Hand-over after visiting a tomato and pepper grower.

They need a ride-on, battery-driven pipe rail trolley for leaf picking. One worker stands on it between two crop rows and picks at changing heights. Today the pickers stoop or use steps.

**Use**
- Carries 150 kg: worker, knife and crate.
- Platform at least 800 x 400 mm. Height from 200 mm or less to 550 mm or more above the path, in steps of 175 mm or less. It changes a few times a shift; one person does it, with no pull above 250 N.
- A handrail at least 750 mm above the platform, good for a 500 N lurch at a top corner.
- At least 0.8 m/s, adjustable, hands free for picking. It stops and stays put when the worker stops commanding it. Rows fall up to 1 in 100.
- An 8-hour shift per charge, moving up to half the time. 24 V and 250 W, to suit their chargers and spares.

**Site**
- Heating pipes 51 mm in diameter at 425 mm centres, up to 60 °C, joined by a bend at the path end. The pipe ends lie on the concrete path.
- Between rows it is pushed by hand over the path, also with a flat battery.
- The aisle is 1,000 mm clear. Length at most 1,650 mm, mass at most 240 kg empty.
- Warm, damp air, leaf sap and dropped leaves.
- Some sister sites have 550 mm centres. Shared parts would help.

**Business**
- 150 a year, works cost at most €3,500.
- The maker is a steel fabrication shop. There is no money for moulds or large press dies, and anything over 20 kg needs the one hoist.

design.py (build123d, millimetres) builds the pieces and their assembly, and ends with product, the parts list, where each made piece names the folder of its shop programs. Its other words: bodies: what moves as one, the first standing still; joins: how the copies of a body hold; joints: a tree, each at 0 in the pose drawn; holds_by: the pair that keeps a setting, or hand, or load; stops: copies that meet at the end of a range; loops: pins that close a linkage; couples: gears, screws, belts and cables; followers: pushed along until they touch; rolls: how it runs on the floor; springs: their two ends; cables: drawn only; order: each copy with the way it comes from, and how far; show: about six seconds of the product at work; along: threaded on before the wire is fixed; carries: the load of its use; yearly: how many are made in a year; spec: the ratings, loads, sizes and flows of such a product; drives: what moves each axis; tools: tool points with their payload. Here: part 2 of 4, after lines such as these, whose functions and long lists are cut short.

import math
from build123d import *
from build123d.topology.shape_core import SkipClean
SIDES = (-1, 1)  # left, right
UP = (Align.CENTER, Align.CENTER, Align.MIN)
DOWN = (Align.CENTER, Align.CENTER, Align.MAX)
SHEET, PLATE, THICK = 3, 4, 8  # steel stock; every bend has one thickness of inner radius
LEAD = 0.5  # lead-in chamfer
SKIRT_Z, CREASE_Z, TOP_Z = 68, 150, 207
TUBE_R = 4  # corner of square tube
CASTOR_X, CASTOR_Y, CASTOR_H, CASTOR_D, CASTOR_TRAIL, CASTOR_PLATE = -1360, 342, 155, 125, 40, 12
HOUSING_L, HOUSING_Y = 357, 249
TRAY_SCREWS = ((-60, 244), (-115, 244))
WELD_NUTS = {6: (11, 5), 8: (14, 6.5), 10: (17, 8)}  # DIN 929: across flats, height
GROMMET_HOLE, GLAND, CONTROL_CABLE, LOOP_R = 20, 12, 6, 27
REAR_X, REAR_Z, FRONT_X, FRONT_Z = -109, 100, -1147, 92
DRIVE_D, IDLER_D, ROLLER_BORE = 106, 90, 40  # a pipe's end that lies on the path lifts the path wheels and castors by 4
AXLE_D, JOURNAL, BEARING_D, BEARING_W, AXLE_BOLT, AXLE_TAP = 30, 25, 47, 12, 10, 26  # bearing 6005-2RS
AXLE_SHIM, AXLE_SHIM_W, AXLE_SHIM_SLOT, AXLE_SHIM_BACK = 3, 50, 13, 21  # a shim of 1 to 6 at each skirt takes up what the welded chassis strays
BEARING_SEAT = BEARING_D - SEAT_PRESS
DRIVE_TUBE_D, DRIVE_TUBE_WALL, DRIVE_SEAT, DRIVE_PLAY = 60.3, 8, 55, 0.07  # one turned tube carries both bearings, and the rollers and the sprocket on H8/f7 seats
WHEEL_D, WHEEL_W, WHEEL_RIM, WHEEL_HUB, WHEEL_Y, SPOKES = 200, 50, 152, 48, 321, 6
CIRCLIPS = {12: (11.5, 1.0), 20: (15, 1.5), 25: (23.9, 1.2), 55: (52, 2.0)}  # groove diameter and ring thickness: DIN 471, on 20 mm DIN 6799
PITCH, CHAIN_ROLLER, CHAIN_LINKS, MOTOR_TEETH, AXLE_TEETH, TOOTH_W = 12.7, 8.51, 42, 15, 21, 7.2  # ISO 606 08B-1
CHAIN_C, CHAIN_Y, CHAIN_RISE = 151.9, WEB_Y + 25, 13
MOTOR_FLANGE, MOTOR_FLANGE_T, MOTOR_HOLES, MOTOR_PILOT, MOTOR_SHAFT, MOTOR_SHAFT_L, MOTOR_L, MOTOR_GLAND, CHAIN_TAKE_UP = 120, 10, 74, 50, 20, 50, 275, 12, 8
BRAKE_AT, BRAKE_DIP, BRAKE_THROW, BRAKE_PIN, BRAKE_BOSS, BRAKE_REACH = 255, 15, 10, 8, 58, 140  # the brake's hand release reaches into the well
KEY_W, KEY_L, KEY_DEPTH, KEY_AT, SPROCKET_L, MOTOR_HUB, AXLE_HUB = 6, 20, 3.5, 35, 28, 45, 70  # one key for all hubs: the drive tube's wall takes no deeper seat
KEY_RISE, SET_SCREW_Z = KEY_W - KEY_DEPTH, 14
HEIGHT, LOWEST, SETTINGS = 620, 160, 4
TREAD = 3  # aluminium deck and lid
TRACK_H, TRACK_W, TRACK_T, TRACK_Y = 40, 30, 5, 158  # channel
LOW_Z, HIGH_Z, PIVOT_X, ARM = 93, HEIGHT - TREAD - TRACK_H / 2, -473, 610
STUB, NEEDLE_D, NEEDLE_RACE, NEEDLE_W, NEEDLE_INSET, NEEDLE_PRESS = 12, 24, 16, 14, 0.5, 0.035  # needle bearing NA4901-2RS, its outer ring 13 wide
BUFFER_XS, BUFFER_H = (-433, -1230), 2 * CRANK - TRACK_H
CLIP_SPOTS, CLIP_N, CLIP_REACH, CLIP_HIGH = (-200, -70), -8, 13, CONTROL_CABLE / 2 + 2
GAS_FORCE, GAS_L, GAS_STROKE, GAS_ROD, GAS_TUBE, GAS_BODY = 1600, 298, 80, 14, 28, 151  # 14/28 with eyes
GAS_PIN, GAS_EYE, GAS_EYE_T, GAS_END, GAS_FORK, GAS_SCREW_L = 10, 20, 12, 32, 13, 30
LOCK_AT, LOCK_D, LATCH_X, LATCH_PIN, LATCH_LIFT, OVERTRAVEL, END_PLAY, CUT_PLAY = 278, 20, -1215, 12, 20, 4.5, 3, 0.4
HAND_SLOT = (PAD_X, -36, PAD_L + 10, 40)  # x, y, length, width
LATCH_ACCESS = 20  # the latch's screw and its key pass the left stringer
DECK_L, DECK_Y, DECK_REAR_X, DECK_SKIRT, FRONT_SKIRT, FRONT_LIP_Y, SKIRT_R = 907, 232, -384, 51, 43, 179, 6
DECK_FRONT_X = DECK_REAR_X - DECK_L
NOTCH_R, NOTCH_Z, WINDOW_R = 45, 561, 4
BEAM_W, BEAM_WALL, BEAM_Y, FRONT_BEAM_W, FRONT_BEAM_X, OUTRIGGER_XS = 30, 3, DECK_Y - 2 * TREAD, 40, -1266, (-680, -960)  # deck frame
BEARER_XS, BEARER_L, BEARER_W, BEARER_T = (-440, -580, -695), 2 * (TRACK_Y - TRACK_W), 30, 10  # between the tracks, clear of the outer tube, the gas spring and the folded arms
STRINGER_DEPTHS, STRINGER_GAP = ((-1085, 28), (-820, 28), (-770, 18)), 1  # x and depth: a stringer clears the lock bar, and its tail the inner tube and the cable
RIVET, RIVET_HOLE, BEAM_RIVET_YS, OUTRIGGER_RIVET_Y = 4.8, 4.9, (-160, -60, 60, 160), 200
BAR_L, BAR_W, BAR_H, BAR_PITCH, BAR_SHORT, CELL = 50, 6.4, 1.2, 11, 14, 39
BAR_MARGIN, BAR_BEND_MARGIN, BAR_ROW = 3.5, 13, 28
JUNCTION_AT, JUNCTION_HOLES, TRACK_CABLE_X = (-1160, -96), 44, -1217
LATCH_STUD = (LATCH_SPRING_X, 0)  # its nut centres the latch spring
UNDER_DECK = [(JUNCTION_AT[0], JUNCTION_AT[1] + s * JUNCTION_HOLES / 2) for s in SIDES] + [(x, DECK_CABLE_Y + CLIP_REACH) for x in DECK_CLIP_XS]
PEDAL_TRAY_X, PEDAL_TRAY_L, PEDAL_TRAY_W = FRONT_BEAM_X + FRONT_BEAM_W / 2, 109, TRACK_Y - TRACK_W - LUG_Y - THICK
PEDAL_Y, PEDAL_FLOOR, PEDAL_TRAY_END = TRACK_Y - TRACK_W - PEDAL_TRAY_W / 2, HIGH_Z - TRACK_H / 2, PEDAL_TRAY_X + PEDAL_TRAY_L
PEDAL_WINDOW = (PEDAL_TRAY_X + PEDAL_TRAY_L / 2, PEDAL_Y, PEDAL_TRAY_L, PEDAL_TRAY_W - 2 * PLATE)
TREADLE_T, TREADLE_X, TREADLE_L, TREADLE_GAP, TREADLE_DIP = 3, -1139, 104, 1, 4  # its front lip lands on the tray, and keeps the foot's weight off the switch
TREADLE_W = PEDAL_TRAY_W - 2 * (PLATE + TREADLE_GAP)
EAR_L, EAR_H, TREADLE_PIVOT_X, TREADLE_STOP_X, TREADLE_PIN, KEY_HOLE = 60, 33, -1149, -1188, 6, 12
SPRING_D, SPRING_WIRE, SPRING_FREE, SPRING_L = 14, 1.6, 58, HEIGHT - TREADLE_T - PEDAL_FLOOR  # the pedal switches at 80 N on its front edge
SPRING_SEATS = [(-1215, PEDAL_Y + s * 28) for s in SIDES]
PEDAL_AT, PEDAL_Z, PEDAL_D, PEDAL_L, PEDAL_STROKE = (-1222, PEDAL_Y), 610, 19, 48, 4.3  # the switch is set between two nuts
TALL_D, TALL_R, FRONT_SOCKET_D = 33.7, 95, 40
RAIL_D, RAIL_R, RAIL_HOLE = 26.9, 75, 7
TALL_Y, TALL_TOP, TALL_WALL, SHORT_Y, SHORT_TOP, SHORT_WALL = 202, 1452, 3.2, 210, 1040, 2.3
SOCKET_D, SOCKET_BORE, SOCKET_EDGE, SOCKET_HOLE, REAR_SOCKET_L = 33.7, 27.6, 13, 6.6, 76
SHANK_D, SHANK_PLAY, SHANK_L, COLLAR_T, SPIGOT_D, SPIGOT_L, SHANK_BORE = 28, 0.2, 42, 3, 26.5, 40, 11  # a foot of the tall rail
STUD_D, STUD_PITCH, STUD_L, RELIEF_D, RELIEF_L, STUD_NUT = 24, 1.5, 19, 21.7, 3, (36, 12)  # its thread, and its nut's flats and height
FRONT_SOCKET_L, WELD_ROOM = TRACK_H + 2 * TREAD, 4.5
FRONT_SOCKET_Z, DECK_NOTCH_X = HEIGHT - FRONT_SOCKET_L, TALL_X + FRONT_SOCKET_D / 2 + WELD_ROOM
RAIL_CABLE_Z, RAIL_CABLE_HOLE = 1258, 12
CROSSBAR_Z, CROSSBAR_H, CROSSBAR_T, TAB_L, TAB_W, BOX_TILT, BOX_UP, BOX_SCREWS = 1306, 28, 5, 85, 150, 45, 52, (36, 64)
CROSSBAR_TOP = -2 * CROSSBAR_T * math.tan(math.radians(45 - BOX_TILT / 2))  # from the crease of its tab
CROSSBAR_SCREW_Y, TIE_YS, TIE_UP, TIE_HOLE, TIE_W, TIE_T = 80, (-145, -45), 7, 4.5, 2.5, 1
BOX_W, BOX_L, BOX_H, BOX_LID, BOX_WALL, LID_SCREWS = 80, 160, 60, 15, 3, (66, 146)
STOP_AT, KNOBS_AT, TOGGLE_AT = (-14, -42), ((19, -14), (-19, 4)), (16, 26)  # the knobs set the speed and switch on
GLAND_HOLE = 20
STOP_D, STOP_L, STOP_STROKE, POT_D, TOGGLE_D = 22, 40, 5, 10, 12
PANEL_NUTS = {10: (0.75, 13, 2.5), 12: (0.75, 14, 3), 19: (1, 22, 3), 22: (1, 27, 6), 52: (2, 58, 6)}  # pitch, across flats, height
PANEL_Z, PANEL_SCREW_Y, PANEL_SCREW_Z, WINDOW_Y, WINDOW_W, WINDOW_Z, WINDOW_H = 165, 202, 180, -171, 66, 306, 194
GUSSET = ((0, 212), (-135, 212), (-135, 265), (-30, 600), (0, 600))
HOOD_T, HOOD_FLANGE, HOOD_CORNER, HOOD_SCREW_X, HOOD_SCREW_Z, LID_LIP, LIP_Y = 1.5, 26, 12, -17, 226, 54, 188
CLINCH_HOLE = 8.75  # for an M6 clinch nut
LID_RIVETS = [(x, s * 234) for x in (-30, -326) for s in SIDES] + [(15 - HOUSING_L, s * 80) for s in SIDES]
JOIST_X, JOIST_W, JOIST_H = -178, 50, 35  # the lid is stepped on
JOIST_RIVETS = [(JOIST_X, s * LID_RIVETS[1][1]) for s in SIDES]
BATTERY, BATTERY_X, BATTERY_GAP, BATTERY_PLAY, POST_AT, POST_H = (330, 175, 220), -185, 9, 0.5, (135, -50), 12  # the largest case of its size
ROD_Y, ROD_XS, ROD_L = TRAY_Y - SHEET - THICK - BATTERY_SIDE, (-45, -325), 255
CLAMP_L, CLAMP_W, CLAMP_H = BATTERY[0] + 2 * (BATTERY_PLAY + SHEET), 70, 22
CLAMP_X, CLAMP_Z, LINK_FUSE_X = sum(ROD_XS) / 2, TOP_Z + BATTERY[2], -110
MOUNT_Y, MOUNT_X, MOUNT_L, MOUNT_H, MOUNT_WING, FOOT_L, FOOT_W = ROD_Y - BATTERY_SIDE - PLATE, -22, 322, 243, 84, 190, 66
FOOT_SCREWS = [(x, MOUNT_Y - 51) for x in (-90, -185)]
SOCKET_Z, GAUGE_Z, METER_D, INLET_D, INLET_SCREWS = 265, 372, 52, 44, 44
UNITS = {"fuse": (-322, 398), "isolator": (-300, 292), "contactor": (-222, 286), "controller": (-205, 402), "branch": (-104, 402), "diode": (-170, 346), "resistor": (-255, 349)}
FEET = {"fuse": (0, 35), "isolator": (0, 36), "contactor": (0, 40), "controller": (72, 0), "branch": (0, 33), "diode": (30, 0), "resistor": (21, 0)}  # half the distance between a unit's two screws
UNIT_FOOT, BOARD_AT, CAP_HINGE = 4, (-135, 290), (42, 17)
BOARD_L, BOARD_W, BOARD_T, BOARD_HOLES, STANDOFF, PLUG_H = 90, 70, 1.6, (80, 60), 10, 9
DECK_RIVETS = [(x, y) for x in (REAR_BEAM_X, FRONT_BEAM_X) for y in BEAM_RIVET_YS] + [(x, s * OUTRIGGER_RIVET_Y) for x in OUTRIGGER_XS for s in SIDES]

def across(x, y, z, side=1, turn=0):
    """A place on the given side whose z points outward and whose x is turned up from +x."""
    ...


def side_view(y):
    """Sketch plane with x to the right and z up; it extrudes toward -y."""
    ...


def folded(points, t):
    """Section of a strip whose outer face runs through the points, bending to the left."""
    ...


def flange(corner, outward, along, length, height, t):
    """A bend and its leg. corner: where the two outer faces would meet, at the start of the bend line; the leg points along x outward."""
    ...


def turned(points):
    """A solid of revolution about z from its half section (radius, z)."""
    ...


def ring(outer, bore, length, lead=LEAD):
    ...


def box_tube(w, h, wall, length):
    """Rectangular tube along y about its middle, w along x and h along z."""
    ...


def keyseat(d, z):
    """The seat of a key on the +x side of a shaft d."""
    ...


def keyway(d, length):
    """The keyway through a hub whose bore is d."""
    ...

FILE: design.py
def make_outrigger():
    with BuildPart() as beam:
        add(box_tube(BEAM_W, TRACK_H, BEAM_WALL, BEAM_Y - TRACK_Y))
        with Locations((0, OUTRIGGER_RIVET_Y - (BEAM_Y + TRACK_Y) / 2, 0)):
            Cylinder(RIVET_HOLE / 2, TRACK_H, align=UP, mode=Mode.SUBTRACT)
    return beam.part


def make_deck_bearer():
    """Flat bar, welded all round to the tracks' upper flanges. Like the stringers', its top seams are dressed flush for the deck."""
    with BuildPart() as bearer:
        with BuildSketch():
            Rectangle(BEARER_W, BEARER_L)
        extrude(amount=BEARER_T)
    return bearer.part


# The left stringer runs from the front beam along the hand slot, the right one carries on the pedal tray's left wall.
STRINGER_X = {-1: PEDAL_TRAY_X, 1: PEDAL_TRAY_END}
STRINGER_Y = {-1: HAND_SLOT[1] - (HAND_SLOT[3] + THICK) / 2, 1: PEDAL_Y - (PEDAL_TRAY_W - THICK) / 2}


def make_stringer(side=1):
    """It carries the deck beside the latch, and its tail is lapped under the front bearer. Its top is at z = 0."""
    front, shoulder, rear = STRINGER_X[side], BEARER_XS[-1] - BEARER_W / 2 - STRINGER_GAP, BEARER_XS[-1] + BEARER_W / 2 - WELD_ROOM
    depths = [*[(x, TRACK_H) for x in STRINGER_X.values() if x >= front], *STRINGER_DEPTHS, (rear, STRINGER_DEPTHS[-1][1])]
    with BuildPart() as stringer:
        with BuildSketch(Plane.XZ) as outline:
            Polygon((front, 0), *[(x, -depth) for x, depth in depths], (rear, -BEARER_T), (shoulder, -BEARER_T), (shoulder, 0), align=None)
            fillet(outline.vertices().filter_by(lambda v: front + 1 < v.X < shoulder - 1), 25)
            fillet(outline.vertices().sort_by_distance((shoulder, -BEARER_T))[0], STRINGER_GAP)
            if side < 0:
                with Locations((LATCH_X, -TRACK_H / 2)):
                    Circle(LATCH_ACCESS / 2, mode=Mode.SUBTRACT)
        extrude(amount=THICK / 2, both=True)
    return stringer.part


def make_latch_lug():
    root, r = FRONT_BEAM_X + FRONT_BEAM_W / 2 - LATCH_X, TRACK_H / 2 - TUBE_R
    with BuildPart() as lug:
        with BuildSketch(Plane.XZ):
            Circle(r)
            Rectangle(-root, 2 * r, align=(Align.MAX, Align.CENTER))
            Circle((LATCH_PIN + CUT_PLAY) / 2, mode=Mode.SUBTRACT)
        extrude(amount=THICK / 2, both=True)
    return lug.part


def tread_bars(x0, x1, y0, y1, clear=()):
    """Middle, angle and length of each bar in a field; clear: boxes (x, y, half length, half width) that stay smooth."""
    bars, q = [], math.sqrt(0.5)
    for j in range(math.floor(y0 / CELL), math.ceil(y1 / CELL) + 1):
        for i in range(math.floor(x0 / CELL), math.ceil(x1 / CELL) + 1):
            if (i + j) % 2:
                continue
            lean = 1 if j % 2 else -1
            for k in range(-2, 3):
                x, y, edge = i * CELL - lean * k * BAR_PITCH * q, j * CELL + k * BAR_PITCH * q, BAR_W / 2 * q
                ys = sorted(lean * (v - y) / q for v in (y0 + edge, y1 - edge))
                a, b = max(-BAR_L / 2, (x0 + edge - x) / q, ys[0]), min(BAR_L / 2, (x1 - edge - x) / q, ys[1])
                spots = [(x + q * t, y + lean * q * t) for t in (a + (b - a) * n / 8 for n in range(9))]
                if b - a >= BAR_SHORT and not any(abs(u - cx) < hx and abs(v - cy) < hy for u, v in spots for cx, cy, hx, hy in clear):
                    bars.append((*spots[4], 45 * lean, b - a))
    return bars


def embossed(piece, fields):
    """Raises the bars of each field (the plane of its outer face, its bars) and sinks the same shapes into the back."""
    shapes, tops, backs = {}, [], []
    for plane, bars in fields:
        for x, y, angle, length in bars:
            size = round(length, 2)
            if size not in shapes:
                wedge = Solid.make_wedge(size, BAR_H, BAR_W, BAR_H, BAR_H, size - BAR_H, BAR_W - BAR_H)
                shapes[size] = Rot(90, 0, 0) * Pos(-size / 2, 0, -BAR_W / 2) * wedge
            tops.append(shapes[size].moved(plane.location * Location((x, y, 0), (0, 0, angle))))
            backs.append(shapes[size].moved(plane.location * Location((x, y, -TREAD), (0, 0, angle))))
    with SkipClean():
        return Part(piece.fuse(Compound(tops)).cut(Compound(backs)).solids())


DECK_HOLES = [*[(x, y, RIVET_HOLE) for x, y in DECK_RIVETS], *[(x, y, 5.5) for x, y in (*UNDER_DECK, LATCH_STUD)]]
DECK_WINDOWS = (PEDAL_WINDOW, HAND_SLOT)


def skirt_bars(x0, x1, height, clear=()):
    return tread_bars(x0 + BAR_MARGIN, x1 - BAR_MARGIN, BAR_ROW - height + BAR_MARGIN, BAR_ROW - BAR_BEND_MARGIN, clear)


def deck_fields():
    clear = [(x, y, 13, 13) for x, y, d in DECK_HOLES] + [(x, y, length / 2 + 10, width / 2 + 10) for x, y, length, width in DECK_WINDOWS]
    fields = [(Plane.XY, tread_bars(DECK_NOTCH_X + BAR_MARGIN, DECK_REAR_X - BAR_MARGIN, BAR_BEND_MARGIN - DECK_Y, DECK_Y - BAR_BEND_MARGIN, clear))]
    for s in SIDES:
        ends = sorted((-s * DECK_FRONT_X, -s * DECK_REAR_X))
        smooth = [(-s * FRONT_X, -15, NOTCH_R + 6, 16), (-s * FRONT_X, 0, NOTCH_R - 6, 16), (-s * DECK_FRONT_X, BAR_ROW - DECK_SKIRT, SKIRT_R + 3, SKIRT_R + 3)]
        fields.append((Plane((0, s * DECK_Y, -BAR_ROW), (-s, 0, 0), (0, s, 0)), skirt_bars(*ends, DECK_SKIRT, smooth)))
    return fields + [(Plane((DECK_FRONT_X, 0, -BAR_ROW), (0, -1, 0), (-1, 0, 0)), skirt_bars(-FRONT_LIP_Y, FRONT_LIP_Y, FRONT_SKIRT))]


def deck_blank():
    """The deck as cut and folded; its top is at z = 0."""
    inset = 2 * TREAD
    with BuildPart() as deck:
        with BuildSketch():
            with Locations((DECK_REAR_X, 0)):
                Rectangle(DECK_L, 2 * (DECK_Y - inset), align=(Align.MAX, Align.CENTER))
            with Locations((DECK_FRONT_X + inset, 0)):
                Rectangle(2 * inset, 2 * FRONT_LIP_Y, align=(Align.MAX, Align.CENTER), mode=Mode.SUBTRACT)
            with Locations(*[(DECK_NOTCH_X, s * TALL_Y) for s in SIDES]):  # room for the rail sockets
                Rectangle(2 * SOCKET_D, 2 * (TALL_Y - FRONT_LIP_Y), align=(Align.MAX, Align.CENTER), mode=Mode.SUBTRACT)
            for x, y, length, width in DECK_WINDOWS:
                with Locations((x, y)):
                    RectangleRounded(length, width, WINDOW_R, mode=Mode.SUBTRACT)
            for x, y, d in DECK_HOLES:
                with Locations((x, y)):
                    Circle(d / 2, mode=Mode.SUBTRACT)
        extrude(amount=-TREAD)
        add(flange((DECK_REAR_X, DECK_Y, 0), (0, 1, 0), (-1, 0, 0), DECK_L, DECK_SKIRT, TREAD))
        add(flange((DECK_FRONT_X, -DECK_Y, 0), (0, -1, 0), (1, 0, 0), DECK_L, DECK_SKIRT, TREAD))
        fillet(deck.edges().filter_by(Axis.Y).group_by(Axis.Z)[0].group_by(Axis.X)[0], SKIRT_R)
        add(flange((DECK_FRONT_X, FRONT_LIP_Y, 0), (-1, 0, 0), (0, -1, 0), 2 * FRONT_LIP_Y, FRONT_SKIRT, TREAD))
        with BuildSketch(Plane.XZ):  # the skirts clear the front rollers when the deck is down
            with Locations((FRONT_X, NOTCH_Z - HEIGHT)):
                Circle(NOTCH_R)
        extrude(amount=DECK_Y, both=True, mode=Mode.SUBTRACT)
    return deck.part


def make_deck_plate():
    return embossed(deck_blank(), deck_fields())


def make_pedal_tray():
    """Its walls carry the deck round the treadle; the latch's screw passes the left one. The right stringer is welded into one rear corner, and the other drains it."""
    half, top, low = PEDAL_TRAY_W / 2, HEIGHT - TREAD, PEDAL_FLOOR - PLATE
    with BuildPart() as tray:
        with BuildSketch(Plane.YZ.offset(PEDAL_TRAY_X)):
            add(folded(((-half, top), (-half, low), (half, low), (half, top)), PLATE))
        extrude(amount=PEDAL_TRAY_L)
        add(flange((PEDAL_TRAY_END + 2 * PLATE, half - 2 * PLATE, low), (1, 0, 0), (0, -1, 0), PEDAL_TRAY_W - 4 * PLATE, top - low, PLATE))
        with BuildSketch(Plane.XZ):
            with Locations((TREADLE_PIVOT_X, HIGH_Z)):
                Circle((TREADLE_PIN + CUT_PLAY) / 2)
            with Locations((TREADLE_STOP_X, HIGH_Z - 2)):  # the slot's upper end stops the pedal against its springs
                SlotCenterToCenter(3, TREADLE_PIN + 1, rotation=90)
        extrude(amount=half, both=True, mode=Mode.SUBTRACT)
        with BuildSketch(Plane.XZ):
            with Locations((LATCH_X, HIGH_Z)):
                Circle((LATCH_PIN + CUT_PLAY) / 2)
        extrude(amount=half, mode=Mode.SUBTRACT)
        with BuildSketch(Plane.XY.offset(low)):
            with Locations((PEDAL_AT[0], 0)):
                Circle((PEDAL_D + CUT_PLAY) / 2)
            with Locations(*[(x, y - PEDAL_Y) for x, y in SPRING_SEATS]):
                Circle(2.75)
        extrude(amount=PLATE, mode=Mode.SUBTRACT)
    return tray.part


def make_treadle():
    """Its top is at z = 0."""
    half, inset, front = TREADLE_W / 2, 2 * TREADLE_T, TREADLE_X - TREADLE_L
    with BuildPart() as pedal:
        with BuildSketch():
            with Locations((front + inset, 0)):
                Rectangle(TREADLE_L - inset, TREADLE_W - 2 * inset, align=(Align.MIN, Align.CENTER))
                Rectangle(TREADLE_L - inset - EAR_L - TREADLE_T, TREADLE_W, align=(Align.MIN, Align.CENTER))
        extrude(amount=-TREADLE_T)
        add(flange((TREADLE_X, half, 0), (0, 1, 0), (-1, 0, 0), EAR_L, EAR_H, TREADLE_T))
        add(flange((TREADLE_X - EAR_L, -half, 0), (0, -1, 0), (1, 0, 0), EAR_L, EAR_H, TREADLE_T))
        fillet(pedal.edges().filter_by(Axis.Y).group_by(Axis.Z)[0], 6)
        add(flange((front, half, 0), (-1, 0, 0), (0, -1, 0), TREADLE_W, HEIGHT - PEDAL_FLOOR - TREADLE_DIP, TREADLE_T))
        fillet(pedal.edges().filter_by(Axis.X).group_by(Axis.Z)[0], 6)
        with BuildSketch(Plane.XZ):
            with Locations(*[(x, HIGH_Z - HEIGHT) for x in (TREADLE_PIVOT_X, TREADLE_STOP_X)]):
                Circle(2.5)  # M5
        extrude(amount=half, both=True, mode=Mode.SUBTRACT)
    return pedal.part


def make_pedal_spring():
    return ring(SPRING_D, SPRING_D - 2 * SPRING_WIRE, SPRING_L, 0)


# ---- Handrails

REAR_BOLT_ZS = (SOCKET_EDGE, REAR_SOCKET_L - SOCKET_EDGE)


def make_front_socket():
    return ring(FRONT_SOCKET_D, SHANK_D + SHANK_PLAY, FRONT_SOCKET_L)


def make_rail_foot():
    """Its collar lies on the socket at z = 0, and the leg is welded onto the collar. The bore drains the rail, and on the left lets the control cable in."""
    with BuildPart() as foot:
        Cylinder(SPIGOT_D / 2, COLLAR_T + SPIGOT_L, align=UP)
        Cylinder(FRONT_SOCKET_D / 2, COLLAR_T, align=UP)
        Cylinder(SHANK_D / 2, SHANK_L, align=DOWN)
        with Locations((0, 0, -SHANK_L)):
            Cylinder(RELIEF_D / 2, RELIEF_L, align=DOWN)
        with Locations((0, 0, -SHANK_L - RELIEF_L)):
            Cylinder(STUD_D / 2, STUD_L - RELIEF_L, align=DOWN)  # M24 x 1.5
        ends = foot.edges().filter_by(GeomType.CIRCLE).group_by(Axis.Z)
        chamfer(ends[0] + ends[-1] + ends[2].sort_by(SortBy.RADIUS)[-1:], 2 * LEAD)
        Hole(SHANK_BORE / 2)
        ends = foot.edges().filter_by(GeomType.CIRCLE).group_by(SortBy.RADIUS)[0]
        chamfer(ends, LEAD)
    return foot.part


def make_rear_socket():
    with BuildPart() as socket:
        add(ring(SOCKET_D, SOCKET_BORE, REAR_SOCKET_L))
        with BuildSketch(Plane.YZ):
            with Locations(*[(0, z) for z in REAR_BOLT_ZS]):
                Circle(SOCKET_HOLE / 2)
        extrude(amount=SOCKET_D, both=True, mode=Mode.SUBTRACT)
    return socket.part


def hoop(outer, radius, half, height, wall, holes):
    """A rail that stands on z = 0. holes: side, height, diameter and direction of each hole in one wall."""
    with BuildPart() as rail:
        with BuildLine(Plane.YZ):
            FilletPolyline((-half, 0), (-half, height), (half, height), (half, 0), radius=radius)
        with BuildSketch():
            with Locations((0, -half)):
                Circle(outer / 2)
                Circle(outer / 2 - wall, mode=Mode.SUBTRACT)
        sweep()
        chamfer(rail.edges().group_by(Axis.Z)[0].sort_by(SortBy.LENGTH)[-2:], LEAD)
        for side, z, d, way in holes:
            with Locations(Plane((0, side * half, z), z_dir=way)):
                Cylinder(d / 2, RAIL_D, align=UP, mode=Mode.SUBTRACT)
    return rail.part


TALL_Z, SHORT_Z = HEIGHT + COLLAR_T, HEIGHT - TREAD - REAR_SOCKET_L
TALL_RAIL = (TALL_D, TALL_R, TALL_Y, TALL_TOP - TALL_Z, TALL_WALL, [(-1, RAIL_CABLE_Z - TALL_Z, RAIL_CABLE_HOLE, (0, 1, 0))])
SHORT_RAIL = (RAIL_D, RAIL_R, SHORT_Y, SHORT_TOP - SHORT_Z, SHORT_WALL, [(s, z, RAIL_HOLE, (way, 0, 0)) for s in SIDES for z in REAR_BOLT_ZS for way in SIDES])
RAIL_BOLTS = [(s * SHORT_Y, SHORT_Z + z) for s in SIDES for z in REAR_BOLT_ZS]


def make_tall_rail():
    return hoop(*TALL_RAIL)


def make_short_rail():
    return hoop(*SHORT_RAIL)


def make_crossbar():
    """The origin is the crease of the tab that carries the control box."""
    tab, top = Plane(Rot(0, BOX_TILT, 0)), CROSSBAR_TOP
    with BuildPart() as bar:
        with BuildSketch(Plane.XZ):
            add(folded(((0, top - CROSSBAR_H), (0, 0), (-TAB_L * tab.x_dir.X, -TAB_L * tab.x_dir.Z)), CROSSBAR_T))
        extrude(amount=TAB_W / 2, both=True)
        with Locations((0, 0, top)):
            Box(CROSSBAR_T, 2 * TALL_Y - TALL_D, CROSSBAR_H, align=(Align.MAX, Align.CENTER, Align.MAX))
        with BuildSketch(tab):
            with Locations((-BOX_UP, 0)):
                Circle(GLAND_HOLE / 2)
                with GridLocations(*BOX_SCREWS, 2, 2):
                    Circle(2.25)
        extrude(amount=-CROSSBAR_T, mode=Mode.SUBTRACT)
        with BuildSketch(Plane.YZ):
            with Locations(*[(y, top - CROSSBAR_H + TIE_UP) for y in TIE_YS]):
                Circle(TIE_HOLE / 2)
            with Locations(*[(s * CROSSBAR_SCREW_Y, top - CROSSBAR_H / 2) for s in SIDES]):
                Circle(2)  # M4
        extrude(amount=-CROSSBAR_T, mode=Mode.SUBTRACT)
    return bar.part

# ---- Housing

def make_rear_panel():
    top = HEIGHT - TREAD
    with BuildPart() as panel:
        with BuildSketch(Plane.YZ) as outline:
            with Locations((0, PANEL_Z)):
                Rectangle(2 * HOUSING_Y, top - PANEL_Z, align=(Align.CENTER, Align.MIN))
            fillet(outline.vertices().group_by(Axis.Y)[0], 10)
            with Locations((0, top)):  # room for the bend of the lid
                Rectangle(2 * LIP_Y + 4, 2 * TREAD, mode=Mode.SUBTRACT)
            with Locations((WINDOW_Y, WINDOW_Z)):
                RectangleRounded(WINDOW_W, WINDOW_H, 8, mode=Mode.SUBTRACT)
            with Locations(*[(s * PANEL_SCREW_Y, PANEL_SCREW_Z) for s in SIDES]):
                Circle(4.5, mode=Mode.SUBTRACT)
            with Locations(*RAIL_BOLTS):
                Circle(3.5, mode=Mode.SUBTRACT)
        extrude(amount=PLATE)
    return panel.part


def make_gusset():
    with BuildPart() as gusset:
        with BuildSketch(Plane.XZ) as outline:
            Polygon(*GUSSET[::-1], align=None)
            fillet(outline.vertices().filter_by(lambda v: v.X < -1), 10)
            with Locations(*TRAY_SCREWS):
                Circle(3.5, mode=Mode.SUBTRACT)
            with Locations((HOOD_SCREW_X, HOOD_SCREW_Z)):
                Circle(CLINCH_HOLE / 2, mode=Mode.SUBTRACT)
        extrude(amount=PLATE / 2, both=True)
    return gusset.part


def make_hood():
    top, inset = HEIGHT - TREAD, 2 * HOOD_T
    with BuildPart() as hood:
        with BuildSketch(Plane.XY.offset(TOP_Z)):
            add(folded(((0, HOUSING_Y), (-HOUSING_L, HOUSING_Y), (-HOUSING_L, -HOUSING_Y), (0, -HOUSING_Y)), HOOD_T))
        extrude(amount=top - inset - TOP_Z)
        fillet(hood.edges().filter_by(Axis.Y).group_by(Axis.X)[-1].group_by(Axis.Z)[0], HOOD_CORNER)
        front = HOUSING_Y - HOOD_FLANGE - 1
        add(flange((inset - HOUSING_L, HOUSING_Y, top), (0, 0, 1), (1, 0, 0), HOUSING_L - inset, HOOD_FLANGE, HOOD_T))
        add(flange((0, -HOUSING_Y, top), (0, 0, 1), (-1, 0, 0), HOUSING_L - inset, HOOD_FLANGE, HOOD_T))
        add(flange((-HOUSING_L, -front, top), (0, 0, 1), (0, 1, 0), 2 * front, HOOD_FLANGE, HOOD_T))
        with BuildSketch(Plane.XY.offset(top)):
            with Locations(*LID_RIVETS, *JOIST_RIVETS):
                Circle(RIVET_HOLE / 2)
        extrude(amount=-HOOD_T, mode=Mode.SUBTRACT)
        with BuildSketch(Plane.XZ):
            with Locations((HOOD_SCREW_X, HOOD_SCREW_Z)):
                Circle(3.3)
        extrude(amount=HOUSING_Y, both=True, mode=Mode.SUBTRACT)
    return hood.part


def make_lid_joist():
    """A channel that hangs under the hood's flanges; its top is at z = 0."""
    with BuildPart() as joist:
        with BuildSketch(Plane.XZ):
            add(folded(((JOIST_W / 2, -JOIST_H), (JOIST_W / 2, 0), (-JOIST_W / 2, 0), (-JOIST_W / 2, -JOIST_H)), HOOD_T))
        extrude(amount=HOUSING_Y - 3 * HOOD_T, both=True)
        with Locations(*[(0, y) for x, y in JOIST_RIVETS]):
            Hole(RIVET_HOLE / 2)
    return joist.part


LID_X, LID_Y, LID_FRONT_X = PLATE + TREAD, HOUSING_Y - 2 * HOOD_T, HOOD_T - HOUSING_L


def lid_fields():
    clear = [(x, y, 13, 13) for x, y in LID_RIVETS + JOIST_RIVETS]
    return [(Plane.XY, tread_bars(LID_FRONT_X + BAR_MARGIN, LID_X - BAR_BEND_MARGIN, BAR_MARGIN - LID_Y, LID_Y - BAR_MARGIN, clear)),
            (Plane((LID_X, 0, -BAR_ROW), (0, 1, 0), (1, 0, 0)), skirt_bars(-LIP_Y, LIP_Y, LID_LIP))]


def lid_blank():
    with BuildPart() as lid:
        with BuildSketch():
            with Locations((LID_FRONT_X, 0)):
                Rectangle(LID_X - 2 * TREAD - LID_FRONT_X, 2 * LID_Y, align=(Align.MIN, Align.CENTER))
            with Locations(*LID_RIVETS, *JOIST_RIVETS):
                Circle(RIVET_HOLE / 2, mode=Mode.SUBTRACT)
        extrude(amount=-TREAD)
        add(flange((LID_X, -LIP_Y, 0), (1, 0, 0), (0, 1, 0), 2 * LIP_Y, LID_LIP, TREAD))
    return lid.part


def make_lid():
    return embossed(lid_blank(), lid_fields())


LINK_FUSE_SCREWS = [LINK_FUSE_X + s * FEET["fuse"][1] for s in SIDES]


def make_battery_clamp():
    """A channel whose ends are turned down over the batteries."""
    web = CLAMP_W - 4 * SHEET
    with BuildPart() as clamp:
        with BuildSketch(Plane.YZ):
            add(folded(((-CLAMP_W / 2, CLAMP_H), (-CLAMP_W / 2, 0), (CLAMP_W / 2, 0), (CLAMP_W / 2, CLAMP_H)), SHEET))
        extrude(amount=CLAMP_L / 2 - 5 * SHEET, both=True)
        Box(CLAMP_L - 4 * SHEET, web, SHEET, align=UP)
        for s in SIDES:
            add(flange((s * CLAMP_L / 2, -s * web / 2, SHEET), (s, 0, 0), (0, s, 0), web, CLAMP_H, SHEET))
        with GridLocations(ROD_XS[0] - ROD_XS[1], 0, 2, 1):
            Hole(4.5)
        with Locations(*[(x - CLAMP_X, 0) for x in LINK_FUSE_SCREWS]):
            Hole(2)  # M4
    return clamp.part


UNIT_SCREWS = [(x + s * FEET[name][0], z + s * FEET[name][1]) for name, (x, z) in UNITS.items() for s in SIDES]
BOARD_POSTS = [(BOARD_AT[0] + a * BOARD_HOLES[0] / 2, BOARD_AT[1] + b * BOARD_HOLES[1] / 2) for a in SIDES for b in SIDES]
INLET_HOLES = [(WINDOW_Y + a * INLET_SCREWS / 2, SOCKET_Z + b * INLET_SCREWS / 2) for a in SIDES for b in SIDES]


def make_electrics_plate():
    back, inset = MOUNT_Y + PLATE, 2 * PLATE
    with BuildPart() as plate:
        with BuildSketch(side_view(back)) as web:
            with Locations((MOUNT_X - inset, TOP_Z + inset)):
                Rectangle(MOUNT_L - inset, MOUNT_H - inset, align=(Align.MAX, Align.MIN))
            fillet(web.vertices().group_by(Axis.X)[0].sort_by(Axis.Y)[-1], 10)
            with Locations(*UNIT_SCREWS):
                Circle(2, mode=Mode.SUBTRACT)  # M4
            with Locations(*BOARD_POSTS):
                Circle(2.1, mode=Mode.SUBTRACT)
        extrude(amount=PLATE)
        add(flange((MOUNT_X - inset - PLATE, back, TOP_Z), (0, 0, -1), (-1, 0, 0), FOOT_L, FOOT_W, PLATE))
        add(flange((MOUNT_X, back, TOP_Z + MOUNT_H), (1, 0, 0), (0, 0, -1), MOUNT_H - inset - PLATE, MOUNT_WING, PLATE))
        with BuildSketch(Plane.XY.offset(TOP_Z)):
            with Locations(*FOOT_SCREWS):
                Circle(3.3)
        extrude(amount=PLATE, mode=Mode.SUBTRACT)
        with BuildSketch(Plane.YZ.offset(MOUNT_X)):
            with Locations((WINDOW_Y, SOCKET_Z)):
                Circle(INLET_D / 2 + 0.5)
            with Locations((WINDOW_Y, GAUGE_Z)):
                Circle(METER_D / 2 + 0.25)
            with Locations(*INLET_HOLES):
                Circle(2)  # M4
        extrude(amount=-PLATE, mode=Mode.SUBTRACT)
    return plate.part


def make_interlock_board():
    with BuildPart() as board:
        with BuildSketch():
            Rectangle(BOARD_L, BOARD_W)
            with GridLocations(*BOARD_HOLES, 2, 2):
                Circle(1.6, mode=Mode.SUBTRACT)
        extrude(amount=BOARD_T)
    return board.part


# ---- Bought: fasteners and bearings

HEXAGONS = {5: (8, 4.7, 6.2), 8: (13, 6.8, 9.2)}  # across flats, nut height, lock nut height


def shank(d, length):
    return turned(((0, 0), (0, -length), (0.42 * d, -length), (d / 2, 0.08 * d - length), (d / 2, 0)))


def hexagon(flats, height):
    with BuildPart() as piece:
        Cylinder(flats / math.sqrt(3), height, align=UP)
        chamfer(piece.edges().filter_by(GeomType.CIRCLE), min(0.06 * flats, height / 5))
        with BuildSketch():
            RegularPolygon(flats / 2, 6, major_radius=False)
        extrude(amount=height, mode=Mode.INTERSECT)
    return piece.part


def make_button_screw(d, length):
    head, high, key = {3: (5.7, 1.65, 2), 4: (7.6, 2.2, 2.5), 5: (9.5, 2.75, 3), 6: (10.5, 3.3, 4), 8: (14, 4.4, 5), 10: (17.5, 5.5, 6)}[d]
    with BuildPart() as screw:
        with BuildSketch(Plane.XZ):
            with BuildLine():
                Polyline((0.35 * d, high), (0, high), (0, 0), (head / 2, 0), (head / 2, 0.15 * high))
                RadiusArc((head / 2, 0.15 * high), (0.35 * d, high), -0.6 * head)
            make_face()
        revolve(axis=Axis.Z)
        add(shank(d, length))
        with BuildSketch(Plane.XY.offset(high)):
            RegularPolygon(key / 2, 6, major_radius=False)
        extrude(amount=-0.6 * high, mode=Mode.SUBTRACT)
    return screw.part


def make_nut(d, locking=False):
    flats, high, total = HEXAGONS[d]
    with BuildPart() as nut:
        add(hexagon(flats, high))
        if locking:
            with Locations((0, 0, high)):
                Cone(0.47 * flats, 0.4 * flats, total - high, align=UP)
        Hole(d / 2)
    return nut.part


def bored_hexagon(flats, height, bore):
    with BuildPart() as nut:
        add(hexagon(flats, height))
        Hole(bore / 2)
    return nut.part


def make_weld_nut(d):
    return bored_hexagon(*WELD_NUTS[d], d)


def make_shoulder_screw(d, length, thread, thread_l):
    with BuildPart() as screw:
        Cylinder(d / 2 - 0.01, length, align=UP)
        with Locations((0, 0, length)):
            Cylinder(0.67 * d + 1, 0.7 * d, align=UP)
        add(shank(thread, thread_l))
        with BuildSketch(Plane.XY.offset(length + 0.7 * d)):
            RegularPolygon(d / 4, 6, major_radius=False)
        extrude(amount=-0.4 * d, mode=Mode.SUBTRACT)
    return screw.part


def make_hood_screw():
    with BuildPart() as screw:
        Cylinder(10, 6, align=UP)
        fillet(screw.edges().group_by(Axis.Z)[-1], 2)
        with PolarLocations(10.4, 16):
            Cylinder(0.9, 6, align=UP, mode=Mode.SUBTRACT)
        add(shank(6, 8))
    return screw.part


def make_clinch_nut():
    return turned(((3, -0.9), (CLINCH_HOLE / 2, -0.9), (CLINCH_HOLE / 2, 0), (5.5, 0), (5.5, 4), (3, 4)))


def make_rivet(grip):
    """A blind rivet as set, with what stays of its mandrel."""
    r = RIVET / 2
    return turned(((1.5, 2), (3.3, 1.6), (5, 0.7), (5, 0), (r, 0), (r, -grip), (3.5, -grip), (3.5, -grip - 2), (r, -grip - RIVET), (0, -grip - RIVET), (0, 0.6), (1.5, 0.6)))


def make_circlip(d):
    (seat, t), lug = CIRCLIPS[d], max(4.6, 0.16 * d)
    with BuildPart() as clip:
        with BuildSketch():
            with Locations((0, 0.025 * d)):
                Circle(seat / 2 + 0.105 * d)
            with Locations((0, -seat / 2 - 1.5)):
                RectangleRounded(min(0.58 * d, 22), lug, 1)
            Circle(seat / 2, mode=Mode.SUBTRACT)
            Rectangle(0.18 * d, d, align=(Align.CENTER, Align.MAX), mode=Mode.SUBTRACT)
            with Locations(*[(s * min(0.19 * d, 8), -seat / 2 - 0.35 * lug) for s in SIDES]):
                Circle(min(0.045 * d, 1.25), mode=Mode.SUBTRACT)
        extrude(amount=t)
    return clip.part


def make_e_clip(d):
    """Its mouth points along -x."""
    seat, t = CIRCLIPS[d]
    with BuildPart() as clip:
        with BuildSketch():
            Circle(0.97 * seat)
            Circle(seat / 2, mode=Mode.SUBTRACT)
            Polygon((0, -0.42 * seat), (0, 0.42 * seat), (-0.5 * seat, 0.42 * seat), (-seat, 0.6 * seat), (-seat, -0.6 * seat), (-0.5 * seat, -0.42 * seat), align=None, mode=Mode.SUBTRACT)
            with PolarLocations(seat / 2, 2, start_angle=-55, angular_range=220):
                Circle(0.2 * seat, mode=Mode.SUBTRACT)
        extrude(amount=t)
    return clip.part


def make_axle_shim():
    """The bolt is at the origin; the slot opens along x."""
    with BuildPart() as shim:
        with BuildSketch():
            with Locations((-AXLE_SHIM_BACK, 0)):
                RectangleRounded(AXLE_SHIM_W, AXLE_SHIM_W, 4, align=(Align.MIN, Align.CENTER))
            with Locations((AXLE_SHIM_W / 2, 0)):
                SlotCenterToCenter(AXLE_SHIM_W, AXLE_SHIM_SLOT, mode=Mode.SUBTRACT)
        extrude(amount=AXLE_SHIM)
    return shim.part


def make_bush(bore, outer, flange_d, length):
    wall = (outer - bore) / 2
    return turned(((bore / 2, wall - length), (outer / 2 - 0.3, wall - length), (outer / 2, wall - length + 0.6), (outer / 2, 0), (flange_d / 2, 0), (flange_d / 2, wall), (bore / 2 + 0.4, wall), (bore / 2, wall - 0.4)))


def make_bearing_inner():
    return ring(32, JOURNAL, BEARING_W, 0)


def make_bearing_outer():
    return ring(BEARING_D, 32.4, BEARING_W, 0.3)


def make_needle_inner():
    return ring(NEEDLE_RACE, STUB, NEEDLE_W, 0.3)


def make_needle_outer():
    return ring(NEEDLE_D, NEEDLE_RACE + 0.1, NEEDLE_W - 2 * NEEDLE_INSET, 0.3)


def gas_eye():
    """A flat eye at the origin; its neck points along x."""
    with BuildPart() as eye:
        with BuildSketch():
            Circle(GAS_EYE / 2)
            Rectangle(GAS_END - 3, 0.8 * GAS_EYE, align=(Align.MIN, Align.CENTER))
            Circle(GAS_PIN / 2 + 0.05, mode=Mode.SUBTRACT)
        extrude(amount=GAS_EYE_T / 2, both=True)
        with Locations(Plane.YZ.offset(GAS_END)):
            Cylinder(0.45 * GAS_EYE, 3, align=DOWN)
    return eye.part


def make_gas_tube():
    with BuildPart() as tube:
        with Locations(Plane.YZ.offset(GAS_END)):
            Cylinder(GAS_TUBE / 2, GAS_BODY, align=UP)
        fillet(tube.edges().filter_by(GeomType.CIRCLE), 3)
        with Locations(Plane.YZ.offset(GAS_END + GAS_BODY)):
            Cylinder(GAS_ROD / 2 + 0.05, GAS_BODY - 6, align=DOWN, mode=Mode.SUBTRACT)
        add(gas_eye())
    return tube.part


def make_gas_rod():
    with BuildPart() as rod:
        with Locations(Plane.YZ.offset(GAS_END)):
            Cylinder(GAS_ROD / 2, GAS_L - 2 * GAS_END - GAS_STROKE - 8, align=UP)
        add(gas_eye())
    return rod.part


def make_grommet(t, hole=GROMMET_HOLE, bore=13):
    r = hole / 2
    return turned(((bore / 2, 2), (r + 1.5, 2), (r + 2, 0), (r, 0), (r, -t), (r + 1, -t), (r - 1, -t - 2.5), (bore / 2, -t - 2.5)))


def make_socket_grommet():
    """It is pushed into the bore of a rail's foot, which begins at z = 0."""
    r, bore = SHANK_BORE / 2 + 0.1, CONTROL_CABLE / 2 + 0.5
    return turned(((bore, -1), (bore + 1, -2), (r + 2, -2), (r + 2, 0), (r, 0), (r, 7), (r - 0.6, 8), (bore, 8)))


def make_cable_tie():
    """It hangs in a hole of the crossbar, whose lower edge is at z = 0, and goes round the cable."""
    top = TIE_UP - math.sqrt(TIE_HOLE ** 2 - TIE_W ** 2) / 2
    with BuildPart() as tie:
        with BuildSketch(Plane.XZ):
            with Locations((CROSSBAR_T / -2, top / 2)):
                Rectangle(4, 4.5, align=(Align.MAX, Align.CENTER))
            for grow, mode in ((TIE_T, Mode.ADD), (0, Mode.SUBTRACT)):
                with Locations((0, -CONTROL_CABLE / 2)):
                    Circle(CONTROL_CABLE / 2 + grow, mode=mode)
                    Rectangle(CROSSBAR_T + 2 * grow, CONTROL_CABLE / 2 + top + grow, align=(Align.CENTER, Align.MIN), mode=mode)
        extrude(amount=TIE_W / 2, both=True)
    return tie.part


def make_tube_plug():
    r = RAIL_D / 2 - SHORT_WALL
    ribs = [point for z in (2, 5) for point in ((r - 1, z), (r + 0.25, z), (r - 1, z + 1.2))]
    return turned(((0, -1.5), (RAIL_D / 2 - 1, -1.5), (RAIL_D / 2, 0), (r - 1, 0), *ribs, (r - 1, 8.5), (r - 2.2, 8.5), (r - 2.2, 0), (0, 0)))


def make_buffer():
    return turned(((0, 0), (0, -BUFFER_H), (8.4, -BUFFER_H), (10, 0)))


def make_cable_clip():
    """The screw is at the origin, the cable runs along x."""
    with BuildPart() as clip:
        with BuildSketch(Plane.YZ):
            with Locations((CLIP_REACH, CLIP_HIGH)):
                Circle(CLIP_HIGH)
            with Locations((-6, 0)):
                Rectangle(CLIP_REACH + 8, 2, align=(Align.MIN, Align.MIN))
            with Locations((CLIP_REACH, CLIP_HIGH)):
                Circle(CONTROL_CABLE / 2, mode=Mode.SUBTRACT)
        extrude(amount=6, both=True)
        Hole(2.65)
    return clip.part


# ---- Bought: wheels and drive

def make_wheel_centre():
    with BuildPart() as centre:
        with Locations((0, 0, WHEEL_HUB / 2)):
            Cylinder(WHEEL_RIM / 2, WHEEL_W - 2)
            Cylinder(WHEEL_RIM / 2 - 6, WHEEL_W, mode=Mode.SUBTRACT)
            with PolarLocations(WHEEL_RIM / 4 + 10, SPOKES, start_angle=90):
                Box(WHEEL_RIM / 2 - 28, 8, WHEEL_W - 8)
            Cylinder(30, WHEEL_HUB)
            Cylinder(ROLLER_BORE / 2, WHEEL_HUB, mode=Mode.SUBTRACT)
        with Locations((0, 0, 0), (0, 0, WHEEL_HUB - BEARING_W)):
            Cylinder(BEARING_SEAT / 2, BEARING_W, align=UP, mode=Mode.SUBTRACT)
    return centre.part


def tyre(d, width, rim):
    with BuildPart() as tread:
        Cylinder(d / 2, width)
        fillet(tread.edges().filter_by(GeomType.CIRCLE), 0.2 * width)
        Hole(rim / 2)
    return tread.part


def make_wheel_tyre():
    return tyre(WHEEL_D, WHEEL_W, WHEEL_RIM)


CASTOR_AXLE_Z = CASTOR_D / 2 - CASTOR_H


def make_castor_stem():
    with BuildPart() as stem:
        add(turned(((0, 12), (5.2, 12), (6, 11.2), (6, -5), (29, -5), (31, -7), (6, -7), (6, -17.2), (9, -17.2), (7, -20), (0, -20))))
        with Locations((0, 0, -5)):
            add(hexagon(22, 5))
    return stem.part


def make_castor_fork():
    x = -CASTOR_TRAIL
    with BuildPart() as fork:
        with BuildSketch(Plane.YZ):
            add(folded(((24, -110), (24, -14), (-24, -14), (-24, -110)), 3))
        extrude(amount=70, both=True)
        with BuildSketch(Plane.XZ) as leg:
            Polygon((32, -14), (x - 4, -14), (x - 12, -22), (x - 12, -105), (x + 9, -105), (-8, -48), (32, -22), align=None)
            fillet(leg.vertices().group_by(Axis.Y)[0], 9)
        extrude(amount=30, both=True, mode=Mode.INTERSECT)
        with BuildSketch(side_view(24), side_view(-24)) as rib:  # a stiffening panel is pressed into each leg
            Polygon((x - 5, -28), (x - 5, -74), (x + 7, -74), (-14, -43), (8, -28), align=None)
            fillet(rib.vertices(), 3)
        extrude(amount=1, both=True)
        with Locations((0, 0, -14)):
            Cone(34, 31, 6.8, align=UP)
        Hole(6.1)
        with BuildPart() as guard:  # foot guard round the wheel
            with BuildSketch(Plane.XY.offset(-140)):
                with Locations((x + 40, 0)):
                    RectangleRounded(111, 54, 15, align=(Align.MAX, Align.CENTER))
                    RectangleRounded(108, 48, 12, align=(Align.MAX, Align.CENTER), mode=Mode.SUBTRACT)
            extrude(amount=60)
            with BuildSketch(Plane.XZ):
                Polygon((x + 13, -82), (x - 10, -82), (x - 72, -98), (x - 72, -136), (x - 6, -130), (x + 13, -108), align=None)
            extrude(amount=30, both=True, mode=Mode.INTERSECT)
        with Locations(across(x, 0, CASTOR_AXLE_Z)):
            Cylinder(4, 70)
        with Locations(*[across(x, 27, CASTOR_AXLE_Z, s) for s in SIDES]):
            add(hexagon(13, 6))
    return fork.part


def make_castor_wheel():
    half = ((4.1, 20.8), (11, 20.8), (11, 12), (33, 7), (38, 15), (43, 15))
    return turned((*[(r, -z) for r, z in half], *half[::-1]))


def make_castor_tyre():
    return tyre(CASTOR_D, 34, 86)


def make_motor_case():
    flange_r, dip = MOTOR_FLANGE / 2, math.radians(BRAKE_DIP)
    with BuildPart() as case:
        add(turned(((0, -MOTOR_L), (38, -MOTOR_L), (40, 2 - MOTOR_L), (40, -238), (45, -235), (45, -90), (40, -85), (40, -MOTOR_FLANGE_T), (flange_r, -MOTOR_FLANGE_T), (flange_r, 0),
                    (MOTOR_PILOT / 2, 0), (MOTOR_PILOT / 2, 3), (MOTOR_SHAFT / 2 + 0.05, 3), (MOTOR_SHAFT / 2 + 0.05, -30), (0, -30))))
        with GridLocations(MOTOR_HOLES, MOTOR_HOLES, 2, 2):
            Cylinder(3.3, MOTOR_FLANGE_T, align=DOWN, mode=Mode.SUBTRACT)
        with Locations(Plane((0, 0, -BRAKE_AT), z_dir=(math.sin(dip), math.cos(dip), 0))):  # the hand release's pivots
            Cylinder(BRAKE_PIN / 2, 96)
        with Locations((0, 0, -MOTOR_L - MOTOR_GLAND)):  # gland of the motor and brake leads
            add(hexagon(19, MOTOR_GLAND))
    return case.part


def make_brake_release():
    """A stirrup round the brake; it turns about y, and its handle screws in along x."""
    with BuildPart() as stirrup:
        add(ring(94, 86, 14, 0).moved(Pos(0, 0, -7)))
        split(bisect_by=Plane.YZ.offset(-8))
        with Locations(Plane.YZ.offset(BRAKE_BOSS)):
            Cylinder(6.5, 14, align=DOWN)
            Cylinder(4, 12, align=DOWN, mode=Mode.SUBTRACT)
        with Locations(Plane.XZ):
            Hole(BRAKE_PIN / 2 + 0.05)
    return stirrup.part


def make_release_handle():
    with BuildPart() as handle:
        add(shank(8, 10))
        Cylinder(5, BRAKE_REACH - BRAKE_BOSS, align=UP)
        with Locations((0, 0, BRAKE_REACH - BRAKE_BOSS)):
            Sphere(10)
    return handle.part


def make_motor_shaft():
    with BuildPart() as shaft:
        with Locations((0, 0, -29.9)):
            Cylinder(MOTOR_SHAFT / 2, MOTOR_SHAFT_L + 29.9, align=UP)
        chamfer(shaft.edges().group_by(Axis.Z)[-1], 1)
        add(keyseat(MOTOR_SHAFT, KEY_AT), mode=Mode.SUBTRACT)
    return shaft.part


def make_key():
    with BuildPart() as key:
        with BuildSketch():
            SlotOverall(KEY_L, KEY_W)
        extrude(amount=KEY_W)
        chamfer(key.faces().sort_by(Axis.Z)[0].edges() + key.faces().sort_by(Axis.Z)[-1].edges(), 0.3)
    return key.part


def pitch_radius(teeth):
    return PITCH / 2 / math.sin(math.pi / teeth)


def sprocket_disc(teeth):
    """A tooth gap points along +x."""
    r, seat = pitch_radius(teeth), 0.51 * CHAIN_ROLLER
    with BuildPart() as disc:
        add(turned(((0, -TOOTH_W / 2), (r - 4, -TOOTH_W / 2), (r + 2.6, -2), (r + 2.6, 2), (r - 4, TOOTH_W / 2), (0, TOOTH_W / 2))))
        with BuildSketch():
            with PolarLocations(r, teeth):
                Circle(seat)
                Polygon((-1.5, -seat + 0.3), (4, -seat - 1.8), (4, seat + 1.8), (-1.5, seat - 0.3), align=None)
        extrude(amount=4, both=True, mode=Mode.SUBTRACT)
    return disc.part


def sprocket(teeth, hub, bore, screw_way):
    with BuildPart() as wheel:
        add(sprocket_disc(teeth))
        Cylinder(hub / 2, SPROCKET_L - TOOTH_W / 2, align=UP)
        Hole(bore / 2)
        add(keyway(bore, SPROCKET_L), mode=Mode.SUBTRACT)
        with Locations(Plane((0, 0, SET_SCREW_Z), z_dir=screw_way)):
            Cylinder(3, hub, align=UP, mode=Mode.SUBTRACT)
    return wheel.part


def make_motor_sprocket():
    return sprocket(MOTOR_TEETH, MOTOR_HUB, MOTOR_SHAFT, (1, 0, 0))


def make_axle_sprocket():
    return sprocket(AXLE_TEETH, AXLE_HUB, DRIVE_SEAT, (0, 1, 0))


def make_set_screw():
    with BuildPart() as screw:
        add(shank(6, 10))
        with BuildSketch():
            RegularPolygon(1.5, 6, major_radius=False)
        extrude(amount=-3.9, mode=Mode.SUBTRACT)
    return screw.part


def chain_pins():
    """The pins of the closed chain; the motor is at the origin and the axle on +x."""
    r1, r2 = pitch_radius(MOTOR_TEETH), pitch_radius(AXLE_TEETH)
    a = math.asin((r1 - r2) / CHAIN_C)
    wrap1, wrap2 = MOTOR_TEETH * (0.5 + a / math.pi), AXLE_TEETH * (0.5 - a / math.pi)
    run, pins = (CHAIN_LINKS - wrap1 - wrap2) / 2, []
    on = lambda x, r, turn: Vector(x, 0) + Vector(0, r).rotate(Axis.Z, turn)
    lean = math.degrees(a)
    for s in range(CHAIN_LINKS):
        if s < run:
            pins.append(on(0, r1, -lean) + (on(CHAIN_C, r2, -lean) - on(0, r1, -lean)) * (s / run))
        elif s < run + wrap2:
            pins.append(on(CHAIN_C, r2, -lean - (s - run) * 360 / AXLE_TEETH))
        elif s < 2 * run + wrap2:
            pins.append(on(CHAIN_C, -r2, lean) + (on(0, -r1, lean) - on(CHAIN_C, -r2, lean)) * ((s - run - wrap2) / run))
        else:
            pins.append(on(0, -r1, lean - (s - 2 * run - wrap2) * 360 / MOTOR_TEETH))
    return pins


PINS = chain_pins()
MOTOR_TURN = math.degrees(math.atan2(PINS[-2].Y, PINS[-2].X)) - CHAIN_RISE + 7 * 360 / MOTOR_TEETH  # a tooth gap lies under a roller
AXLE_TURN = math.degrees(math.atan2(PINS[15].Y, PINS[15].X - CHAIN_C)) - CHAIN_RISE


def make_chain():
    links = [Location((p + q) / 2, (0, 0, math.degrees(math.atan2(q.Y - p.Y, q.X - p.X)))) for p, q in zip(PINS, PINS[1:] + PINS[:1])]
    with BuildPart() as chain:
        for first, z in ((0, 4.7), (1, 6.5)):  # inner and outer plates
            with BuildSketch(Plane.XY.offset(z), Plane.XY.offset(-z)):
                with Locations(*links[first::2]):
                    SlotCenterToCenter(PITCH, 11.8)
            extrude(amount=0.8, both=True)
        with Locations(*PINS):
            Cylinder(CHAIN_ROLLER / 2, 8)
            Cylinder(2.2, 17)
    return chain.part


# ---- Bought: electrics

def make_battery():
    with BuildPart() as battery:
        Box(*BATTERY, align=UP)
        fillet(battery.edges(), 4)
        with BuildSketch(Plane.XY.offset(30)):  # the case is set back between its foot and its lid
            Rectangle(*BATTERY[:2])
            RectangleRounded(BATTERY[0] - 4, BATTERY[1] - 4, 4, mode=Mode.SUBTRACT)
        extrude(amount=BATTERY[2] - 55, mode=Mode.SUBTRACT)
        with Locations(*[(s * POST_AT[0], POST_AT[1], BATTERY[2]) for s in SIDES]):  # M8 terminals with their bolts
            Cylinder(10, POST_H, align=UP)
            with Locations((0, 0, POST_H)):
                add(hexagon(13, 6))
    return battery.part


def make_post_boot():
    """It is pushed over a battery's post, with its bolt and lug."""
    return turned(((9.8, 0), (12.5, 0), (12.5, 21), (5.5, 27), (5.5, 31), (3.3, 31), (3.3, 26), (9.8, 20)))


TERMINALS = {"fuse": ((0, 15, 26), (0, -15, 26)), "isolator": ((-20, 19, 42), (20, -19, 42)), "contactor": ((0, -18, 52), (0, 18, 52), (16, 0, 50)),
             "controller": ((-48, -22, 40), (-48, 22, 40), (-14, -22, 40), (14, -22, 40), (45, -20, 38)),
             "branch": ((-8, 17, 26), (-8, -17, 26), (8, 17, 26), (8, -17, 26)), "diode": ((-11, 0, 26), (11, 0, 26)), "resistor": ((-7, 0, 22), (7, 0, 22))}


def wall_unit(name, size):
    """A unit with two feet and its terminals on the front."""
    a, b = FEET[name]
    with BuildPart() as unit:
        Box(*size, align=UP)
        fillet(unit.edges().filter_by(Axis.Z), 3)
        with BuildSketch():
            SlotCenterToCenter(2 * (a + b), 14, rotation=90 if b else 0)
            with Locations((a, b), (-a, -b)):
                Circle(2.25, mode=Mode.SUBTRACT)
        extrude(amount=UNIT_FOOT)
        for x, y, z in TERMINALS[name]:
            with Locations((x, y, size[2])):
                Cylinder(3, z - size[2], align=UP)
                add(hexagon(8, 3))
    return unit.part


def make_fuse_holder():
    return wall_unit("fuse", (24, 54, 18))


def make_branch_fuses():
    return wall_unit("branch", (32, 50, 18))


def make_return_diode():
    return wall_unit("diode", (44, 20, 18))


def make_precharge_resistor():
    return wall_unit("resistor", (28, 14, 14))


def make_isolator():
    with BuildPart() as switch:
        add(wall_unit("isolator", (56, 56, 34)))
        with Locations((0, 0, 34)):
            Cylinder(15, 6, align=UP)
            Box(8, 30, 22, align=UP)
    return switch.part


def make_contactor():
    return wall_unit("contactor", (42, 64, 44))


def make_controller():
    with BuildPart() as unit:
        add(wall_unit("controller", (128, 72, 32)))
        with Locations((10, 16, 32)), GridLocations(9, 0, 9, 1):  # cooling ribs
            Box(3, 32, 5, align=UP)
    return unit.part


def make_meter():
    return turned(((0, -45), (METER_D / 2, -45), (METER_D / 2, 0), (29, 0), (28, 7), (23, 7), (22, 5), (0, 5)))


def make_inlet():
    with BuildPart() as socket:
        with BuildSketch():
            RectangleRounded(56, 56, 6)
            with GridLocations(INLET_SCREWS, INLET_SCREWS, 2, 2):
                Circle(2.25, mode=Mode.SUBTRACT)
        extrude(amount=UNIT_FOOT)
        Cylinder(INLET_D / 2, 34, align=DOWN)
        Cylinder(24, CAP_HINGE[1], align=UP)
        with Locations((0, CAP_HINGE[0], UNIT_FOOT)):
            Box(20, 19, CAP_HINGE[1] - UNIT_FOOT, align=(Align.CENTER, Align.MAX, Align.MIN))
    return socket.part


def make_inlet_cap():
    with BuildPart() as cap:
        with BuildSketch(Plane.XY.offset(CAP_HINGE[1])):
            Circle(26)
            with Locations((0, CAP_HINGE[0])):
                RectangleRounded(24, 24, 4, align=(Align.CENTER, Align.MAX))
            with Locations((0, -26)):
                RectangleRounded(16, 10, 4)
        extrude(amount=5)
        with Locations((0, 0, CAP_HINGE[1] + 5)):
            Cone(22, 20, 2, align=UP)
    return cap.part


def make_box_base():
    with BuildPart() as box:
        with BuildSketch():
            RectangleRounded(BOX_W, BOX_L, 4)
        extrude(amount=BOX_H - BOX_LID)
        with Locations((0, 0, BOX_WALL)):
            Box(BOX_W - 2 * BOX_WALL, BOX_L - 2 * BOX_WALL, BOX_H, align=UP, mode=Mode.SUBTRACT)
        with GridLocations(*LID_SCREWS, 2, 2):
            Box(10, 10, BOX_H - BOX_LID, align=UP)
            with Locations((0, 0, BOX_H - BOX_LID)):
                Cylinder(2, 12, align=DOWN, mode=Mode.SUBTRACT)
        with GridLocations(*BOX_SCREWS, 2, 2):
            Cylinder(5, 10, align=UP)
            Cylinder(2, 8, align=UP, mode=Mode.SUBTRACT)
        Hole(GLAND / 2 + 0.15)
    return box.part


def make_box_lid():
    """Its face is at z = 0."""
    with BuildPart() as lid:
        with BuildSketch():
            RectangleRounded(BOX_W, BOX_L, 4)
        extrude(amount=-BOX_LID)
        fillet(lid.edges().group_by(Axis.Z)[-1], 1.5)
        with Locations((0, 0, -BOX_WALL)):
            Box(BOX_W - 2 * BOX_WALL, BOX_L - 2 * BOX_WALL, BOX_H, align=DOWN, mode=Mode.SUBTRACT)
        with GridLocations(*LID_SCREWS, 2, 2):
            Box(10, 10, BOX_LID, align=DOWN)
            CounterBoreHole(2.25, 4.2, 3)
        for at, d in ((STOP_AT, STOP_D), (TOGGLE_AT, TOGGLE_D), *[(at, POT_D) for at in KNOBS_AT]):
            with Locations(at):
                Hole(d / 2 + 0.15)
    return lid.part


def make_gland():
    with BuildPart() as gland:
        add(turned(((0, -8), (GLAND / 2, -8), (GLAND / 2, 7), (8.35, 7), (8.35, 16), (6, 22), (0, 22))))
        add(hexagon(15, 3.5))
        Hole(3.5)
    return gland.part


def make_gland_nut():
    return bored_hexagon(15, 3, GLAND)


def barrel_switch(d, collar, collar_h, depth, bore):
    """A push button's threaded barrel; it goes in from the panel's face at z = 0."""
    with BuildPart() as body:
        Cylinder(collar / 2, collar_h, align=UP)
        chamfer(body.edges().group_by(Axis.Z)[-1], 0.6)
        Cylinder(d / 2, depth, align=DOWN)
        with Locations((0, 0, collar_h)):
            Cylinder(bore / 2 + 0.05, collar_h + 5, align=DOWN, mode=Mode.SUBTRACT)
    return body.part


def necked_case(d, neck_h, size, bore):
    """A case behind the panel, whose threaded neck stands out of the face at z = 0."""
    with BuildPart() as body:
        with Locations((0, 0, -BOX_WALL)):
            Box(*size, align=DOWN)
            Cylinder(d / 2, BOX_WALL + neck_h, align=UP)
        with Locations((0, 0, neck_h)):
            Cylinder(bore / 2 + 0.05, neck_h + 5, align=DOWN, mode=Mode.SUBTRACT)
    return body.part


def make_panel_nut(d):
    return bored_hexagon(*PANEL_NUTS[d][1:], d)


def make_stop_body():
    return barrel_switch(STOP_D, 29, 10, STOP_L, 18)


def make_stop_head():
    with BuildPart() as head:
        with Locations((0, 0, 22)):
            Cylinder(16, 13, align=UP)
        fillet(head.edges().group_by(Axis.Z)[-1], 6)
        Cylinder(9, 23, align=UP)
    return head.part


def make_speed_pot():
    return necked_case(POT_D, 4, (24, 24, 14), 6)


def make_main_switch():
    return necked_case(POT_D, 4, (24, 24, 24), 6)


def make_spindle():
    return turned(((0, -4.9), (3, -4.9), (3, 15.5), (2.5, 16), (0, 16)))


def make_knob():
    with BuildPart() as knob:
        with Locations((0, 0, 4.5)):
            Cone(12, 10.5, 15, align=UP)
        with PolarLocations(12.2, 12):
            Cylinder(1.6, 20, align=UP, mode=Mode.SUBTRACT)
        Cylinder(3, 16, align=UP, mode=Mode.SUBTRACT)
    return knob.part

def make_toggle_body():
    return necked_case(TOGGLE_D, 8, (19, 29, 24), 9)


def make_toggle_lever():
    with BuildPart() as lever:
        Sphere(4.5)
        Cone(2, 3.2, 18, align=UP)
        with Locations((0, 0, 18)):
            Sphere(3.2)
    return lever.part


def make_pedal_switch():
    return barrel_switch(PEDAL_D, 23, 1.5, PEDAL_L, 12)


def make_pedal_plunger():
    top = HEIGHT - TREADLE_T - PEDAL_Z
    return turned(((0, PEDAL_STROKE - 5), (6, PEDAL_STROKE - 5), (6, top - 1), (1, top), (0, top)))


def make_junction():
    """It hangs under z = 0."""
    with BuildPart() as box:
        Box(36, 30, 20, align=DOWN)
        fillet(box.edges().filter_by(Axis.Z), 4)
        with BuildSketch():
            SlotCenterToCenter(JUNCTION_HOLES, 12, rotation=90)
            with GridLocations(0, JUNCTION_HOLES, 1, 2):
                Circle(2.75, mode=Mode.SUBTRACT)
        extrude(amount=-2)
        with Locations(*[Location((x, y, -10), (0, 90, 0)) for x, y in ((22, 0), (-22, -7.5), (-22, 7.5))]):  # M12 plugs
            Cylinder(7, 12)
    return box.part


if __name__ == "__main__":
    def both(x, y, z, turn=0):
        return [across(x, y, z, s, turn) for s in SIDES]
